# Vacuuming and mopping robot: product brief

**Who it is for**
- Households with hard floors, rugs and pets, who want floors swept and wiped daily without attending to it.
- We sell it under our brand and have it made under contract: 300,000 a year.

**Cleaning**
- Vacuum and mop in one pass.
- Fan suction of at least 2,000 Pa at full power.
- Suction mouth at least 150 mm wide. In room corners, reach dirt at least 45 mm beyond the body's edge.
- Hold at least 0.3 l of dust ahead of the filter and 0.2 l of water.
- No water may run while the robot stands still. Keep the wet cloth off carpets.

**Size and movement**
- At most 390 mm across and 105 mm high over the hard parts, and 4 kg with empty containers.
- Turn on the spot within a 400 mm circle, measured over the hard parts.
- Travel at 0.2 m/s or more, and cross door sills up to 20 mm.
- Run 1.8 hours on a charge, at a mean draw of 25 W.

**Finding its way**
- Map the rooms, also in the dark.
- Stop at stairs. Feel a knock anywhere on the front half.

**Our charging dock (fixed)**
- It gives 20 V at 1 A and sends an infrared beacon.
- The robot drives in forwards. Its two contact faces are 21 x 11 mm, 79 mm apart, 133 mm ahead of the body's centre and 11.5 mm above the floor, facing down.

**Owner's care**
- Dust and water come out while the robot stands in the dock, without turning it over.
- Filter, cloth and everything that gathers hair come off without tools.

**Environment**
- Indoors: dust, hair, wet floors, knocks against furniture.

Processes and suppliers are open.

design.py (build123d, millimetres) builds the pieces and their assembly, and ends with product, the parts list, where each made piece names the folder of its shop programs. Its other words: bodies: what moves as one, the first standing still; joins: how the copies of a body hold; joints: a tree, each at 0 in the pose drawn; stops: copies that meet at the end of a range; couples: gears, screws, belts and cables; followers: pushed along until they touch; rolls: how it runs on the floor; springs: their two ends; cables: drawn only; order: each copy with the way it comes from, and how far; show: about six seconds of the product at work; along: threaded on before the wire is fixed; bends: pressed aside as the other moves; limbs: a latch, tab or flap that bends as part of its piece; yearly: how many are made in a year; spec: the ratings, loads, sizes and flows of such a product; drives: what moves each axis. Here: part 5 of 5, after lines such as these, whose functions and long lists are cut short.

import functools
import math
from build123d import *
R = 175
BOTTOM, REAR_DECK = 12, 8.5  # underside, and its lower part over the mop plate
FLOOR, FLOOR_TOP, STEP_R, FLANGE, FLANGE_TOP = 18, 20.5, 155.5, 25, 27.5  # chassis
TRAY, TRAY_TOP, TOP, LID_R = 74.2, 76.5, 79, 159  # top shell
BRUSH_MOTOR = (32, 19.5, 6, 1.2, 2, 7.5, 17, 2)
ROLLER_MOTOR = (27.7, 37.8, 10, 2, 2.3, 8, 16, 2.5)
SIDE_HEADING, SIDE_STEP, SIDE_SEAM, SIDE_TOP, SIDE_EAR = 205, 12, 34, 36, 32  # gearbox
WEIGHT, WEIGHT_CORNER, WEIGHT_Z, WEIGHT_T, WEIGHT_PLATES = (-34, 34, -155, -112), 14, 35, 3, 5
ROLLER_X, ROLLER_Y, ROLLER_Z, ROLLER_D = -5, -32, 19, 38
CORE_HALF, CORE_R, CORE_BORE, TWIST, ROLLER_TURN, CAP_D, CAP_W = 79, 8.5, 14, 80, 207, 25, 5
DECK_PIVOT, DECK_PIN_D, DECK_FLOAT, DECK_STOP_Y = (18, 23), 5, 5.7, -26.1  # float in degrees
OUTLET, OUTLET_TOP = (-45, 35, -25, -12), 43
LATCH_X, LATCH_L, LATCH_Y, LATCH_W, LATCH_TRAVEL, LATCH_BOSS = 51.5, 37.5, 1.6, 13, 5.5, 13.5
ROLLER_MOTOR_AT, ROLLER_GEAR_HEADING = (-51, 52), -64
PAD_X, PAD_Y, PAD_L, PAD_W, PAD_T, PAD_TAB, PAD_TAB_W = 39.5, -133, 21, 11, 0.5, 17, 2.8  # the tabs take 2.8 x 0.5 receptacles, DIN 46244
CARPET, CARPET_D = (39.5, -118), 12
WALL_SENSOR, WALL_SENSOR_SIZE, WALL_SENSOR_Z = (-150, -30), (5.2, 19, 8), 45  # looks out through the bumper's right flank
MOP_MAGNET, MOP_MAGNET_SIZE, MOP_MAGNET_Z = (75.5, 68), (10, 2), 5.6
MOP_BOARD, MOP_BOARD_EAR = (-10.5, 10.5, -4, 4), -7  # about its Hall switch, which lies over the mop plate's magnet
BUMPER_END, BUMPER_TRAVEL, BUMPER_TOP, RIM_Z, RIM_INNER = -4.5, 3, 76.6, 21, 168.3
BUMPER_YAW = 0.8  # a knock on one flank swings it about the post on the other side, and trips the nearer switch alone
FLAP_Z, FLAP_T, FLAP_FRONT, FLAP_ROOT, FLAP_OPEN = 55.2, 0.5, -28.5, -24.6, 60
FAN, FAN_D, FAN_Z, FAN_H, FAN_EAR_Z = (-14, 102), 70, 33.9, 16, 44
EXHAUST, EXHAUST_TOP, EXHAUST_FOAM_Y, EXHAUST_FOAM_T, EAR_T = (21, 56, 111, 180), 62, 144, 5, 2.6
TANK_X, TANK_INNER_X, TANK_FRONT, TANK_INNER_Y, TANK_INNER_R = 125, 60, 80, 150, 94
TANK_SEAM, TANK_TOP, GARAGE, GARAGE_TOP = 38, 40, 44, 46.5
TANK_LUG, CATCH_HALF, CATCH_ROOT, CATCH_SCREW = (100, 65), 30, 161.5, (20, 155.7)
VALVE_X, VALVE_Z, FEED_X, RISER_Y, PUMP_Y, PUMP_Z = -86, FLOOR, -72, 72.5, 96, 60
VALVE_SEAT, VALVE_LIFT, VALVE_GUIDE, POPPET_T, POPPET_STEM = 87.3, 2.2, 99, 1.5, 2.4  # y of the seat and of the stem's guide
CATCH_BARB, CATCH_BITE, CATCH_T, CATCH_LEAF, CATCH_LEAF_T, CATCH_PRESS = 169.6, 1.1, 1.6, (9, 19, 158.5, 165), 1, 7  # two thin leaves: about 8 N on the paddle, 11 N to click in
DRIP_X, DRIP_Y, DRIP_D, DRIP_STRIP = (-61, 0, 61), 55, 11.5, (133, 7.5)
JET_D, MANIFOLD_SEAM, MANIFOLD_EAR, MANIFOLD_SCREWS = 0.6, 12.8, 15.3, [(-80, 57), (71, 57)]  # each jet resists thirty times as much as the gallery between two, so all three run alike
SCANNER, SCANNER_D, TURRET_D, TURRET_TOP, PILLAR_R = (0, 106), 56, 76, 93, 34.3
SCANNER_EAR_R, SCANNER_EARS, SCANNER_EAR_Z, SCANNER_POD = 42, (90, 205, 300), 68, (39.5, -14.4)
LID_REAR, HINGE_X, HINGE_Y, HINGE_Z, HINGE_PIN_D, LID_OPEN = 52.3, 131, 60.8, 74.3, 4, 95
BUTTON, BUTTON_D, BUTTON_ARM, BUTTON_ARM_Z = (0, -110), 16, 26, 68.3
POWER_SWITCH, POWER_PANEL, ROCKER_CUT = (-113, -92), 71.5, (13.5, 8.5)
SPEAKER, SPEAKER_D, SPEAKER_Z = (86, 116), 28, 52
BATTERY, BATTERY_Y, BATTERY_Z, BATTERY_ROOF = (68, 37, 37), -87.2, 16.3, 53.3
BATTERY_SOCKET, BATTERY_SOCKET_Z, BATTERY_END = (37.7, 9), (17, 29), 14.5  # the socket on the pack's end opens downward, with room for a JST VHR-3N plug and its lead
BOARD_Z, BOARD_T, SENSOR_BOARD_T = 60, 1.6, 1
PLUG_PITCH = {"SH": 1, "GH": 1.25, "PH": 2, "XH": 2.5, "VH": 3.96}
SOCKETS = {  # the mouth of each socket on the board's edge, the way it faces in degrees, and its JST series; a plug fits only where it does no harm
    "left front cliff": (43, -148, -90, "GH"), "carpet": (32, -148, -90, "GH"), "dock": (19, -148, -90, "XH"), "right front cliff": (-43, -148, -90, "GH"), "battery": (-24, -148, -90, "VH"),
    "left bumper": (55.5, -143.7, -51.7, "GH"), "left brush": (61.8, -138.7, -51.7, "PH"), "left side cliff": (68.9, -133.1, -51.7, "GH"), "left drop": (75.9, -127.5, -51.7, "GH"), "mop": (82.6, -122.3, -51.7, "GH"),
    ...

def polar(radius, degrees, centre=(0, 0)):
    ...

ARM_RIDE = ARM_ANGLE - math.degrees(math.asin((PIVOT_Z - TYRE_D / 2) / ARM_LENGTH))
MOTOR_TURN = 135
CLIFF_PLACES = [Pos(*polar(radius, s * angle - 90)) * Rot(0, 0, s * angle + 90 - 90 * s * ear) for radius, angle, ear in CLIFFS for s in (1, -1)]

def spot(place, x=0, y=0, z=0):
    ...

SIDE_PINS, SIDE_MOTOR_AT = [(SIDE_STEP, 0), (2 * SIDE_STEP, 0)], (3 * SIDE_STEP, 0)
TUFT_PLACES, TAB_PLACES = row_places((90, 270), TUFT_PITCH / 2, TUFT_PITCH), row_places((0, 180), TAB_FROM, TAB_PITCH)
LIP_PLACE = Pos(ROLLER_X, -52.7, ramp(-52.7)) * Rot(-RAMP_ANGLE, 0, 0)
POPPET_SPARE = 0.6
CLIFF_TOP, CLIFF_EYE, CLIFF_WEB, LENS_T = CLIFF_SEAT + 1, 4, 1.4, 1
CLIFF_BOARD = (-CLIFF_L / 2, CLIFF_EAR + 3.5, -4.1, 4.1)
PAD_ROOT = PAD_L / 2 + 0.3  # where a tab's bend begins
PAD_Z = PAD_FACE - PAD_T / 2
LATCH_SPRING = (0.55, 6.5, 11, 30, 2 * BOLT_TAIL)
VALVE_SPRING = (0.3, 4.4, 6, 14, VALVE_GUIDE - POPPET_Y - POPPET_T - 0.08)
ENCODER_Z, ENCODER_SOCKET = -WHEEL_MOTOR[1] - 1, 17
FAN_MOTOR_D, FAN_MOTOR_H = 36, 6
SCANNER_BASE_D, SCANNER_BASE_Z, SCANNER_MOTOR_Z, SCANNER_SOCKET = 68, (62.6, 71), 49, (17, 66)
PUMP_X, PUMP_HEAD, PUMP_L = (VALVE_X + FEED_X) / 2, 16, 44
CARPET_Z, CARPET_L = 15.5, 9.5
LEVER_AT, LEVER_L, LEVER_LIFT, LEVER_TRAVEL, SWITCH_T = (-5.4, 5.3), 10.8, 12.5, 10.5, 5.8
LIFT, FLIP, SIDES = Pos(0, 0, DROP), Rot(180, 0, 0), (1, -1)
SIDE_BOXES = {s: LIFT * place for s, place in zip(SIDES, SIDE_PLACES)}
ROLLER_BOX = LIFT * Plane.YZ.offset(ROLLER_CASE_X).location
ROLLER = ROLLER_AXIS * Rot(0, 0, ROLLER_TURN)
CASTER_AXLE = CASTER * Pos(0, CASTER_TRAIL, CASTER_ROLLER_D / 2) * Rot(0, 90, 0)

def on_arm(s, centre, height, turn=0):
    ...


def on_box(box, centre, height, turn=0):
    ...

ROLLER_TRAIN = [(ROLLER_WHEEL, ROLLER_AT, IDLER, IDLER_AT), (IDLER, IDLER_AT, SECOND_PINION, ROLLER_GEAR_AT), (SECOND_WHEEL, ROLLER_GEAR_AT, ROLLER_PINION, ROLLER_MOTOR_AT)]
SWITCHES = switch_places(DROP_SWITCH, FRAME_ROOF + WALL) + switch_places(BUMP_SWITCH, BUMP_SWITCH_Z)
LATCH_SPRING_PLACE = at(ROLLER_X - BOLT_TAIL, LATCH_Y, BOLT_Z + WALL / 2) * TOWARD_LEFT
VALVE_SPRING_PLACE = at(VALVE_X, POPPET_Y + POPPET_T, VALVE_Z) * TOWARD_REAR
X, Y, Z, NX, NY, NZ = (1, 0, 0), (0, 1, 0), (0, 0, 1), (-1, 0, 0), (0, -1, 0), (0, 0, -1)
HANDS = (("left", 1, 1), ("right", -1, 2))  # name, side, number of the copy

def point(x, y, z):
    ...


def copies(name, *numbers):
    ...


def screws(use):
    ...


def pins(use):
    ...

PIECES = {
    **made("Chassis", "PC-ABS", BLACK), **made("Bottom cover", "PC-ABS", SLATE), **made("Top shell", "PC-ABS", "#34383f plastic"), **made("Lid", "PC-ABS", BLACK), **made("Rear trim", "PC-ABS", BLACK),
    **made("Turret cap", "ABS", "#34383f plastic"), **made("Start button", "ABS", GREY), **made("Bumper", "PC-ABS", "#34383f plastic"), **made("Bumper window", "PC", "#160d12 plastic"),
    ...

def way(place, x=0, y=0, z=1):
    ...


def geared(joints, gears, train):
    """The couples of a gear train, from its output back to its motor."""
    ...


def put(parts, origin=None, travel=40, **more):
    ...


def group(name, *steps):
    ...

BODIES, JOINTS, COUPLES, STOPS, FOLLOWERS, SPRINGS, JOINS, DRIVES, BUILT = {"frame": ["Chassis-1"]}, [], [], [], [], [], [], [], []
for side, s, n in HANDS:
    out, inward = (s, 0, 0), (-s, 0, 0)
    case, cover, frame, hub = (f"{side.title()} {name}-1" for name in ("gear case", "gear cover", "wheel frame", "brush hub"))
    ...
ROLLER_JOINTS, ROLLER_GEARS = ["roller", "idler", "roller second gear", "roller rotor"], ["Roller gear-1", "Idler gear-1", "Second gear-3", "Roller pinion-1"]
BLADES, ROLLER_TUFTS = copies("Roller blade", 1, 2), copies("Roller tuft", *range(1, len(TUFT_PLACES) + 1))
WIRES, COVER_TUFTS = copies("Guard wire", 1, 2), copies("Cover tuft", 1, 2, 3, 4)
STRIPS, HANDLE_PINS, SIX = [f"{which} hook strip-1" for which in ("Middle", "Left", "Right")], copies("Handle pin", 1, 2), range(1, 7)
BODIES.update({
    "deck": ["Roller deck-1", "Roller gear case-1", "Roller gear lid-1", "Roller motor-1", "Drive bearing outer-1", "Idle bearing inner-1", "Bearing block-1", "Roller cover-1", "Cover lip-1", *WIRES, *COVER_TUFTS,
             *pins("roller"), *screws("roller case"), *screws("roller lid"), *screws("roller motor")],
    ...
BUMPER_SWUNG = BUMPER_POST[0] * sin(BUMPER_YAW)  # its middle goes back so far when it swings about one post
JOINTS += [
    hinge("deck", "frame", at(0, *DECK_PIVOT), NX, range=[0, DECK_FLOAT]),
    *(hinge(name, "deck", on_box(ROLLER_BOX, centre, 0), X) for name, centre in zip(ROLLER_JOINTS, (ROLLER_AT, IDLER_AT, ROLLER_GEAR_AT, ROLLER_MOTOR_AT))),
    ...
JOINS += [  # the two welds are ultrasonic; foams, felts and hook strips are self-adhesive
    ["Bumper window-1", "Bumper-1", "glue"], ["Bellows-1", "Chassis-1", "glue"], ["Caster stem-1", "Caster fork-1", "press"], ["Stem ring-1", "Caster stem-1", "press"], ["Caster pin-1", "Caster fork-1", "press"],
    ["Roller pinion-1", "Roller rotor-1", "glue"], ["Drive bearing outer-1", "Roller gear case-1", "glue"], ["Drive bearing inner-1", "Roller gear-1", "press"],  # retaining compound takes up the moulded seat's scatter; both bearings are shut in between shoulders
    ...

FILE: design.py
BUILT += [
    group("roller", put("Roller core-1"), *(put(ROLLER_TUFTS[k:k + 2], way(ROLLER * TUFT_PLACES[k]), 6) for k in range(0, len(TUFT_PLACES), 2)),
          *(put(blade, way(ROLLER * Rot(0, 0, turn + TWIST / 2), 1, 0, 0)) for blade, turn in zip(BLADES, (0, 180))), put("Drive cap-1", X), put("Idle cap-1", NX),
          put(["Idle bearing outer-1", "Idle bearing inner-1"], NX), put("Bearing block-1", NX)),
    group("roller motor", put("Roller gear case-1"), put(["Roller motor-1", "Roller rotor-1"], NX), put([*screws("roller motor"), *pins("roller")], X), put("Roller pinion-1", X),
          put(["Drive bearing outer-1", "Drive bearing inner-1"], X)),
    group("hood", put("Roller deck-1"), put("@roller", NZ), put("@roller motor", X, 70), put(screws("roller case"), X), put("Second gear-3", X), put("Idler gear-1", X), put("Roller gear-1", X),
          put("Roller gear lid-1", X), put(screws("roller lid"), X)),
    group("roller cover", put("Roller cover-1"), put("Cover lip-1", way(LIP_PLACE, z=-1)), put([*WIRES, *COVER_TUFTS, "Left latch-1", "Right latch-1"], NZ), put(copies("Latch bolt", 1, 2), Z),
          put(screws("left latch") + screws("right latch"), Z), put("Latch spring-1", Z)),
    group("deck", put("@roller cover"), put("@hood", Z, aside={copy: (-s * LATCH_TRAVEL, 0, 0) for side, s, _ in HANDS for copy in BODIES[f"{side} latch"]})),
    group("caster", put("Caster fork-1"), put("Caster stem-1", NZ), put("Caster roller-1", NZ), put("Caster pin-1", way(CASTER_AXLE))),
    *(group(f"{side} pad", put(f"Charging pad-{n}"), put(f"Pad holder-{n}", Z)) for side, _, n in HANDS),
    group("filter", put("Filter-1"), put("Filter gasket-1", Y)), group("bin lid", put("Bin lid-1"), put("Bin seal-1", NZ)),
    group("bin", put("Bin-1"), put(["Bin flap-1", "Bin magnet-1"], Z), put("@filter", Z, 60), put("Sponge-1", Z, 60), put("@bin lid", Z), put("Bin handle-1", Z), put(HANDLE_PINS[0], X, 15), put(HANDLE_PINS[1], NX, 15)),
    group("inlet", put("Inlet duct-1"), put("Duct gasket-1", NY), put("Fan ring-1", Z)), group("exhaust", put("Exhaust duct-1"), put("Exhaust foam-1", NZ)),
    group("top", put("Top shell-1"), put(["Power switch-1", "Power rocker-1"], Z), put("Start button-1", NZ), put(screws("button"), NZ), put("Lid-1", Z), put("Rear trim-1", Z), put(screws("trim"), NZ),
          put("Turret cap-1", Z), put(screws("turret"), NZ), put(["Scanner base-1", "Scanner head-1"], NZ, 50), put(screws("scanner"), NZ)),

    group("bumper", put("Bumper-1"), put(["Bumper window-1", *copies("Bumper spring", 1, 2)], Y)),
    group("cover", put("Bottom cover-1"), put("Battery pad-1", Z)), group("manifold", put("Manifold-1"), put("Jet plate-1", NZ)),
    group("pump", put("Pump-1"), put(copies("Water tube", 1, 2), NY, 10)),
    *(group(f"cliff {k}", put(f"Cliff holder-{k}"), put(copies("Cliff lens", 2 * k - 1, 2 * k), NZ)) for k in SIX),
    group("plate", put("Mop plate-1"), put("Mop magnet-1", Z), put(STRIPS, NZ)),
    group("tank", put("Tank-1"), put("Valve spring-1", NY), put("Valve poppet-1", NY), put("Tank valve-1", NY), put("Tank lid-1", Z), put(["Fill plug-1", "Tank catch-1"], Z), put(screws("catch"), Z), put("@plate", NZ)),
]
ORDER = [
    # on its back
    *BUILT, put("Chassis-1"), put(["Coupling-1", "@manifold"], NZ), put(screws("coupling") + screws("manifold"), NZ),
    # upright, on a nest that holds the pads and the caster
    put(["@left pad", "@right pad", "@caster"], NZ), put("Stem ring-1", Z, 10), put([*screws("pad"), "Carpet sensor-1", "Mop board-1", "Bellows-1", *(f"@cliff {k}" for k in SIX)], Z),
    put(copies("Cliff board", *SIX), Z), put(screws("cliff") + screws("mop board"), Z), *(put(f"Counterweight-{k + 1}", Z) for k in range(WEIGHT_PLATES)), put(screws("counterweight"), Z),
    put(["@left arm", "@right arm"], Z, 100), put(["Left wheel frame-1", "Right wheel frame-1"], Z), put([*screws("frame"), "Wall sensor-1"], Z),
    *(put([f"Microswitch-{k}", f"Switch lever-{k}"], Z) for k in range(1, 5)), put(screws("switch"), Z),
    put(copies("Wheel spring", 1, 2), Z), put(copies("Spring washer", 1, 2), Z), put(screws("spring"), Z), put(["@left brush box", "@right brush box"], Z, 60), put(screws("brush box"), Z),
    put("Duct seal-1", Z), put("@inlet", Z, 50), put(screws("duct"), Z), put(["Blower-1", "Impeller-1"], Z), put(screws("fan"), Z), put("@exhaust", Z, 50), put(screws("exhaust"), Z),
    put(["@pump", "Speaker-1"], Z, 50), put(screws("pump"), Z), put("Main board-1", Z), put(screws("board"), Z), put("@bin", Z, 70), put("@top", Z, 70),
    # on its back again: the deck lies in its open pivots until the cover closes them
    put(screws("shell"), NZ, 60), put("@bumper", NY, 180), put("Bumper rim-1", NZ), put(screws("rim"), NZ), put("Battery-1", NZ, 50), put("@deck", NZ, 70), put("@cover", NZ, 60),
    put(screws("cover front") + screws("cover"), NZ), put(["@left brush", "@right brush"], NZ, 50), put("@tank", Y, 160),
]

PLUG_Z, CABLE_BEND = BOARD_Z + BOARD_T + 2.4, 8


def cable(d, finish, corners, moves=None):
    """A cable that bends round its corners and lies straight on its long runs; its end lies on the body that moves."""
    points = [Vector(point(*corner)) for corner in corners]
    legs = [b - a for a, b in zip(points, points[1:])]
    through = [(points[0], legs[0])]
    for start, leg in zip(points[1:], legs[1:-1]):
        through += [(start + leg.normalized() * run, leg) for run in ((CABLE_BEND, leg.length - CABLE_BEND) if leg.length > 5 * CABLE_BEND else (leg.length / 2,))]
    through += [(points[-1], legs[-1])]
    return {"d": d, "finish": finish, "through": [[moves if moves and k == len(through) - 1 else "frame", tuple(p), tuple(leg.normalized())] for k, (p, leg) in enumerate(through)]}


def loom(socket, reach, corners, tails, d=1, moves=None):
    """Wires that leave a socket of the main board, run side by side round the corners, and part to reach their terminals."""
    x, y, facing, series = SOCKETS[socket]
    start = lambda k: [(*polar(ahead, facing, polar(k * PLUG_PITCH[series], facing + 90, (x, y))), PLUG_Z) for ahead in (-1.5 * PLUG_PITCH[series], reach)]
    colours = ["black", "#e0c020", "#e6e6e6", "#2f6fc0"][:len(tails) - 1] + ["#c0281e"]
    return [cable(d, f"{colour} rubber", [*start(k), *[tuple(v + 0.8 * d * k for v in corner) for corner in corners], *tail], moves) for k, colour, tail in zip(cores(len(tails)), colours, tails)]


def cores(count):
    return [(count - 1) / 2 - k for k in range(count)]


def riding(place, x=0, y=0, z=0):
    return spot(LIFT.inverse() * place, x, y, z)


def cliff_plug(number, rise):
    return [[spot(CLIFF_PLACES[number], CLIFF_BOARD[0] - ahead, k, CLIFF_TOP + SENSOR_BOARD_T + z) for ahead, z in ((9, rise), (9, 1.3), (-1, 1.3))] for k in cores(4)]


def terminals(place, motor):
    return [riding(place, 0, k * motor[0] / 3, -motor[1] - 1.9) for k in (1, -1)]


def switch_tags(k):
    return [[riding(SWITCHES[k], x, -4.5, SWITCH_T / 2)] for x in (-5.08, 0)]


# Supply rails
#   pack      14.4 V, 10 A slow fuse, for peaks that add up to 9.5 A; the rocker under the lid opens the main transistor and so cuts the pack from every drive
#   dock      20 V, 1 A, from the two pads to the board's charger chip, which limits itself to 0.8 A and 16.8 V and is off unless the controller enables it
#   5 V       2 A step-down, fed through diodes by the pack or by the dock, so that the dock wakes a flat robot; it shuts off under 11 V: scanner, pump, speaker's amplifier
#   3.3 V     0.8 A regulator from 5 V: controller, radio, gyroscope, Hall encoders and the other sensors
# Loads and inputs, each on the socket of its name
#   wheel motors and encoders   two DRV8870 bridges, 1.3 A, which also brake them, with shunts that the controller reads; five wires each
#   roller motor                low-side switch, 3.5 A, with a shunt that tells of a jam; two wires, long enough to be pushed on its tags before the deck goes in
#   side brush motors           low-side switches, 0.5 A, each with a shunt that tells of a jam; two wires each
#   pump                        low-side switch, 0.2 A; two wires
#   blower                      its own driver, 2.1 A from the pack, speed set and read by the controller; four wires
#   scanner                     serial port of the radio processor; four wires, with a loop so that the top shell can be lifted while they are plugged in
#   rocker                      gate of the main transistor; two wires, with such a loop
#   six cliff sensors           emitters pulsed by one switch, and analogue inputs read with them on and off; four wires each
#   carpet sensor               burst driver, echo amplifier and detector on the main board; two wires
#   wall sensor, mop board      analogue and logic input; three wires each
#   bumper and drop switches    controller inputs; two wires each
# The wires are drawn from socket to terminal, without the crimped plugs and receptacles on their ends
CABLES = []
for side, s, n in HANDS:
    flip = lambda *corners: [(s * x, y, z) for x, y, z in corners]
    encoder = [[riding(on_arm(s, (0, 0), ENCODER_Z + 2, MOTOR_TURN), ENCODER_SOCKET + ahead, 2 * k) for ahead in (9, 0)] for k in cores(5)]
    CABLES += [
        *loom(f"{side} wheel", 9, flip((99, -88, 68)), encoder, moves=f"{side} arm"),
        *loom(f"{side} front cliff", 8, flip((37, -158, 52)), cliff_plug(n - 1, 13), 0.8),
        *loom(f"{side} side cliff", 9, flip((122, -106, 58), (151, -72, 54)), cliff_plug(n + 1, 18), 0.8),
        *loom(f"{side} rear cliff", 10.7, flip((99, -50, 63), (99, 66, 62)), cliff_plug(n + 3, 19), 0.8),
        *loom(f"{side} brush", 6, flip((70, -142, 55), (82, -123, 57.4)), [[end] for end in terminals(on_box(SIDE_BOXES[s], SIDE_MOTOR_AT, SIDE_TOP, 90) * FLIP, BRUSH_MOTOR)]),
        *loom(f"{side} bumper", 7, flip((70, -147, 52), (101, -115.5, 51)), switch_tags(n + 1), 0.8),
        *loom(f"{side} drop", 7, flip((126, -100, 64), (126, -78, 64), (109, -60, 64), (108, -31, 64), (120, -30, 64)), switch_tags(n - 1), 0.8),
    ]
PAD_TAG, MOTOR_TAGS = (PAD_X + PAD_ROOT + 1.5 * PAD_T, PAD_Y), terminals(on_box(ROLLER_BOX, ROLLER_MOTOR_AT, 0, ROLLER_GEAR_HEADING + 90), ROLLER_MOTOR)
SCANNER_PLUG = (SCANNER_POD[0] + SCANNER_SOCKET[0], SCANNER[1] + SCANNER_POD[1])
CABLES += [
    *loom("battery", 10, [(-24, -158, 54.3), (-24, -128, 54.3), (42, -128, 54.3), (42, -99, 50), (42, -99, 20)],
          [[(BATTERY_SOCKET[0], BATTERY_Y + BATTERY_SOCKET[1] + PLUG_PITCH["VH"] * k, z) for z in (20, BATTERY_Z + BATTERY_SOCKET_Z[0])] for k in cores(3)], 1.6),
    *loom("dock", 7, [(19, -155, 52)], [[(s * 36, -150, 52), (s * PAD_TAG[0], PAD_TAG[1], 46), (s * PAD_TAG[0], PAD_TAG[1], PAD_Z + PAD_TAB)] for s in SIDES]),
    *loom("carpet", 5.5, [(32, -153.5, 56), (46, -136, 56), (46, -124, 40)], [[(CARPET[0] + 5 * k, CARPET[1], CARPET_Z + CARPET_L + 4)] for k in cores(2)], 0.8),
    *loom("power", 11, [(-102, -81, 69), (-145, -74, 69), (-155, -32, 69), (-155, -32, 61), (-146, -79, 61), (-111.5, -78, 57.5)], [[(POWER_SWITCH[0] + x, POWER_SWITCH[1] + 1.4, 57.5)] for x in (5, 0)], 0.8),
    *loom("roller", 6, [(34, -38, 54.5), (-8, -38, 54.5), (-8, -58, 54.5), (38, -58, 55)], [[(x - 4.5, y, z), (x, y, z)] for x, y, z in MOTOR_TAGS], 1.3, "deck"),
    *loom("scanner", 10.7, [(99, -66, 58.5), (99, 62, 58), (99, 134, 61), (74, 138, 63), (70, SCANNER_PLUG[1], SCANNER_SOCKET[1])],
          [[(SCANNER_PLUG[0], SCANNER_PLUG[1] + PLUG_PITCH["PH"] * k, SCANNER_SOCKET[1])] for k in cores(4)]),
    *loom("speaker", 10.7, [(99, -62, 54.5), (99, 84, 54.5), (87, 94, 58)], [[(SPEAKER[0] + 4 * k, SPEAKER[1] - SPEAKER_D / 2 + 1.2, SPEAKER_Z + 1.1)] for k in cores(2)], 0.7),
    *loom("fan", 8, [(-96.8, -36, 56), (-96.8, 61, 54), (-62, 61, 53), (-58, FAN[1], 53)], [[(*polar(FAN_MOTOR_D / 2, 180 - 6 * k, FAN), 53)] for k in cores(4)], 1.1),
    *loom("pump", 7, [(-96, -25, 67), (-96, 132, 63), (-94, 143, 61), (-79, 150, PUMP_Z)], [[(PUMP_X + 8 * k, PUMP_Y + PUMP_L, PUMP_Z)] for k in cores(2)]),
    *loom("wall", 8, [(-126, -107, 62), (-144, -76, 65), (WALL_SENSOR[0], WALL_SENSOR[1] - 6, 63)], [[(WALL_SENSOR[0], WALL_SENSOR[1] + k, WALL_SENSOR_Z + WALL_SENSOR_SIZE[2])] for k in cores(3)], 0.8),
    *loom("mop", 8, [(103, -112, 66), (99.5, -70, 67), (99.5, 54, 67), (93, 68, 50)],
          [[(MOP_MAGNET[0] + MOP_BOARD[1] + ahead, MOP_MAGNET[1] + k, FLOOR_TOP + SENSOR_BOARD_T + 1.3) for ahead in (7, -1)] for k in cores(3)], 0.8),
]

product = {
    "name": "Vacuuming and mopping robot",
    "yearly": 300000,
    "pieces": PIECES,
    "bodies": BODIES,
    "joins": JOINS,
    "joints": JOINTS,
    "couples": COUPLES + geared(ROLLER_JOINTS, ROLLER_GEARS, ROLLER_TRAIN),
    "followers": [*FOLLOWERS, {"joint": "tank valve", "between": ["Valve poppet-1", "Coupling-1"], "toward": 1}],
    "stops": [
        *STOPS, {"joint": "deck", "at": 0, "between": ["Roller deck-1", "Bottom cover-1"]}, {"joint": "deck", "at": DECK_FLOAT, "between": ["Roller gear case-1", "Chassis-1"]},
        {"joint": "bumper.slide", "at": 0, "between": ["Bumper rim-1", "Chassis-1"]}, {"joint": "bumper.slide", "at": BUMPER_TRAVEL, "between": ["Bumper-1", "Chassis-1"]},
        {"joint": "tank valve", "at": -POPPET_SPARE, "between": ["Valve poppet-1", "Tank-1"]}, {"joint": "tank valve", "at": VALVE_LIFT, "between": ["Valve poppet-1", "Tank valve-1"]},
        *({"joint": f"{side} latch", "at": end, "between": [f"{side.title()} latch-1", "Roller cover-1"]} for side, _, _ in HANDS for end in (0, LATCH_TRAVEL)),
        *({"joint": "lid", "at": end, "between": ["Lid-1", "Top shell-1"]} for end in (0, LID_OPEN)),
        *({"joint": "bin handle", "at": end, "between": ["Bin handle-1", "Bin lid-1"]} for end in (0, 90)), {"joint": "bin", "at": 0, "between": ["Bin-1", "Chassis-1"]}, {"joint": "tank", "at": 0, "between": ["Tank-1", "Chassis-1"]},
    ],
    "limbs": [{"name": "tank catch", "of": "Tank catch-1", "box": [(-CATCH_HALF, CATCH_LEAF[2], BOTTOM), (CATCH_HALF, R, GARAGE_TOP)], "at": point(0, CATCH_LEAF[2], TANK_TOP + CATCH_T - CATCH_LEAF_T / 2), "axis": NX, "range": [0, CATCH_PRESS]},
              {"name": "bin flap", "of": "Bin flap-1", "box": [(OUTLET[0] - 1, FLAP_ROOT, -1), (OUTLET[1] + 1, OUTLET[3] + 1, 1)], "at": point(ROLLER_X, FLAP_ROOT, FLAP_Z + FLAP_T / 2), "axis": X, "range": [0, FLAP_OPEN]},
              {"name": "start button", "of": "Start button-1", "box": [(-BUTTON_D, 4 - BUTTON_ARM, BOARD_Z), (BUTTON_D, BUTTON_D, TOP + 1)], "at": point(BUTTON[0], BUTTON[1] + 4 - BUTTON_ARM, BUTTON_ARM_Z + 0.6), "axis": NX, "range": [0, 1]}],
    "springs": [*SPRINGS, {"copy": "Latch spring-1", "from": ["right latch", spot(LATCH_SPRING_PLACE)], "to": ["left latch", spot(LATCH_SPRING_PLACE, z=LATCH_SPRING[4])]},
                {"copy": "Valve spring-1", "from": ["tank valve", spot(VALVE_SPRING_PLACE)], "to": ["tank", spot(VALVE_SPRING_PLACE, z=VALVE_SPRING[4])]}],
    "bends": [["Bellows-1", "Roller deck-1"], ["Duct gasket-1", "Bin-1"]],
    "rolls": {"along": NY, "wheels": [["left wheel", "Tyre-1"], ["right wheel", "Tyre-2"]]},
    "drives": [
        *DRIVES, {"joint": "roller", "by": ["Roller motor-1", "Roller rotor-1"], "rated": 0.06, "peak": 0.22, "speed": 6500, "brake": False},
        {"joint": "fan", "by": ["Blower-1", "Impeller-1"], "rated": 0.014, "peak": 0.025, "speed": 96000, "brake": False},
        {"joint": "scanner", "by": ["Scanner base-1", "Scanner head-1"], "rated": 0.005, "peak": 0.015, "speed": 1800, "brake": False},
    ],
    "cables": CABLES,
    "order": ORDER,
    "show": [
        {"move": {"left arm": ARM_RIDE, "right arm": ARM_RIDE, "bin flap": FLAP_OPEN}, "seconds": 1},
        {"move": {"roll": 350, "roller": 1800, "left brush": -720, "right brush": 720, "scanner": 1080, "fan": 3600}, "seconds": 3, "steady": True},
        {"move": {"bumper.slide": BUMPER_TRAVEL}, "seconds": 0.3},
        {"move": {"bumper.slide": BUMPER_SWUNG, "bumper.turn": BUMPER_YAW}, "seconds": 0.3},
        {"move": {"bumper.slide": 0, "bumper.turn": 0, "roll": 280}, "seconds": 0.6},
        {"move": {"lid": LID_OPEN, "bin flap": 0}, "seconds": 0.8},
        {"move": {"bin handle": 90, "bin": 60}, "seconds": 0.8},
    ],
    "spec": {
        "size": [None, 2 * R, None], "grams": 3500, "volts": 14.4, "watts": 25, "run_hours": 1.8,
        "flows": [{"of": "air", "in": point(ROLLER_X, sum(OUTLET[2:]) / 2, OUTLET_TOP - 5), "out": point(sum(EXHAUST[:2]) / 2, EXHAUST_FOAM_Y - 5, GARAGE_TOP + 7), "open": {"bin flap": FLAP_OPEN}, "bore": 8},
                  {"of": "water", "in": point(VALVE_X + 12, TANK_FRONT + 20, VALVE_Z), "out": point(DRIP_X[1], DRIP_Y, REAR_DECK + 0.2), "bore": JET_D - 0.1}],
    },
}
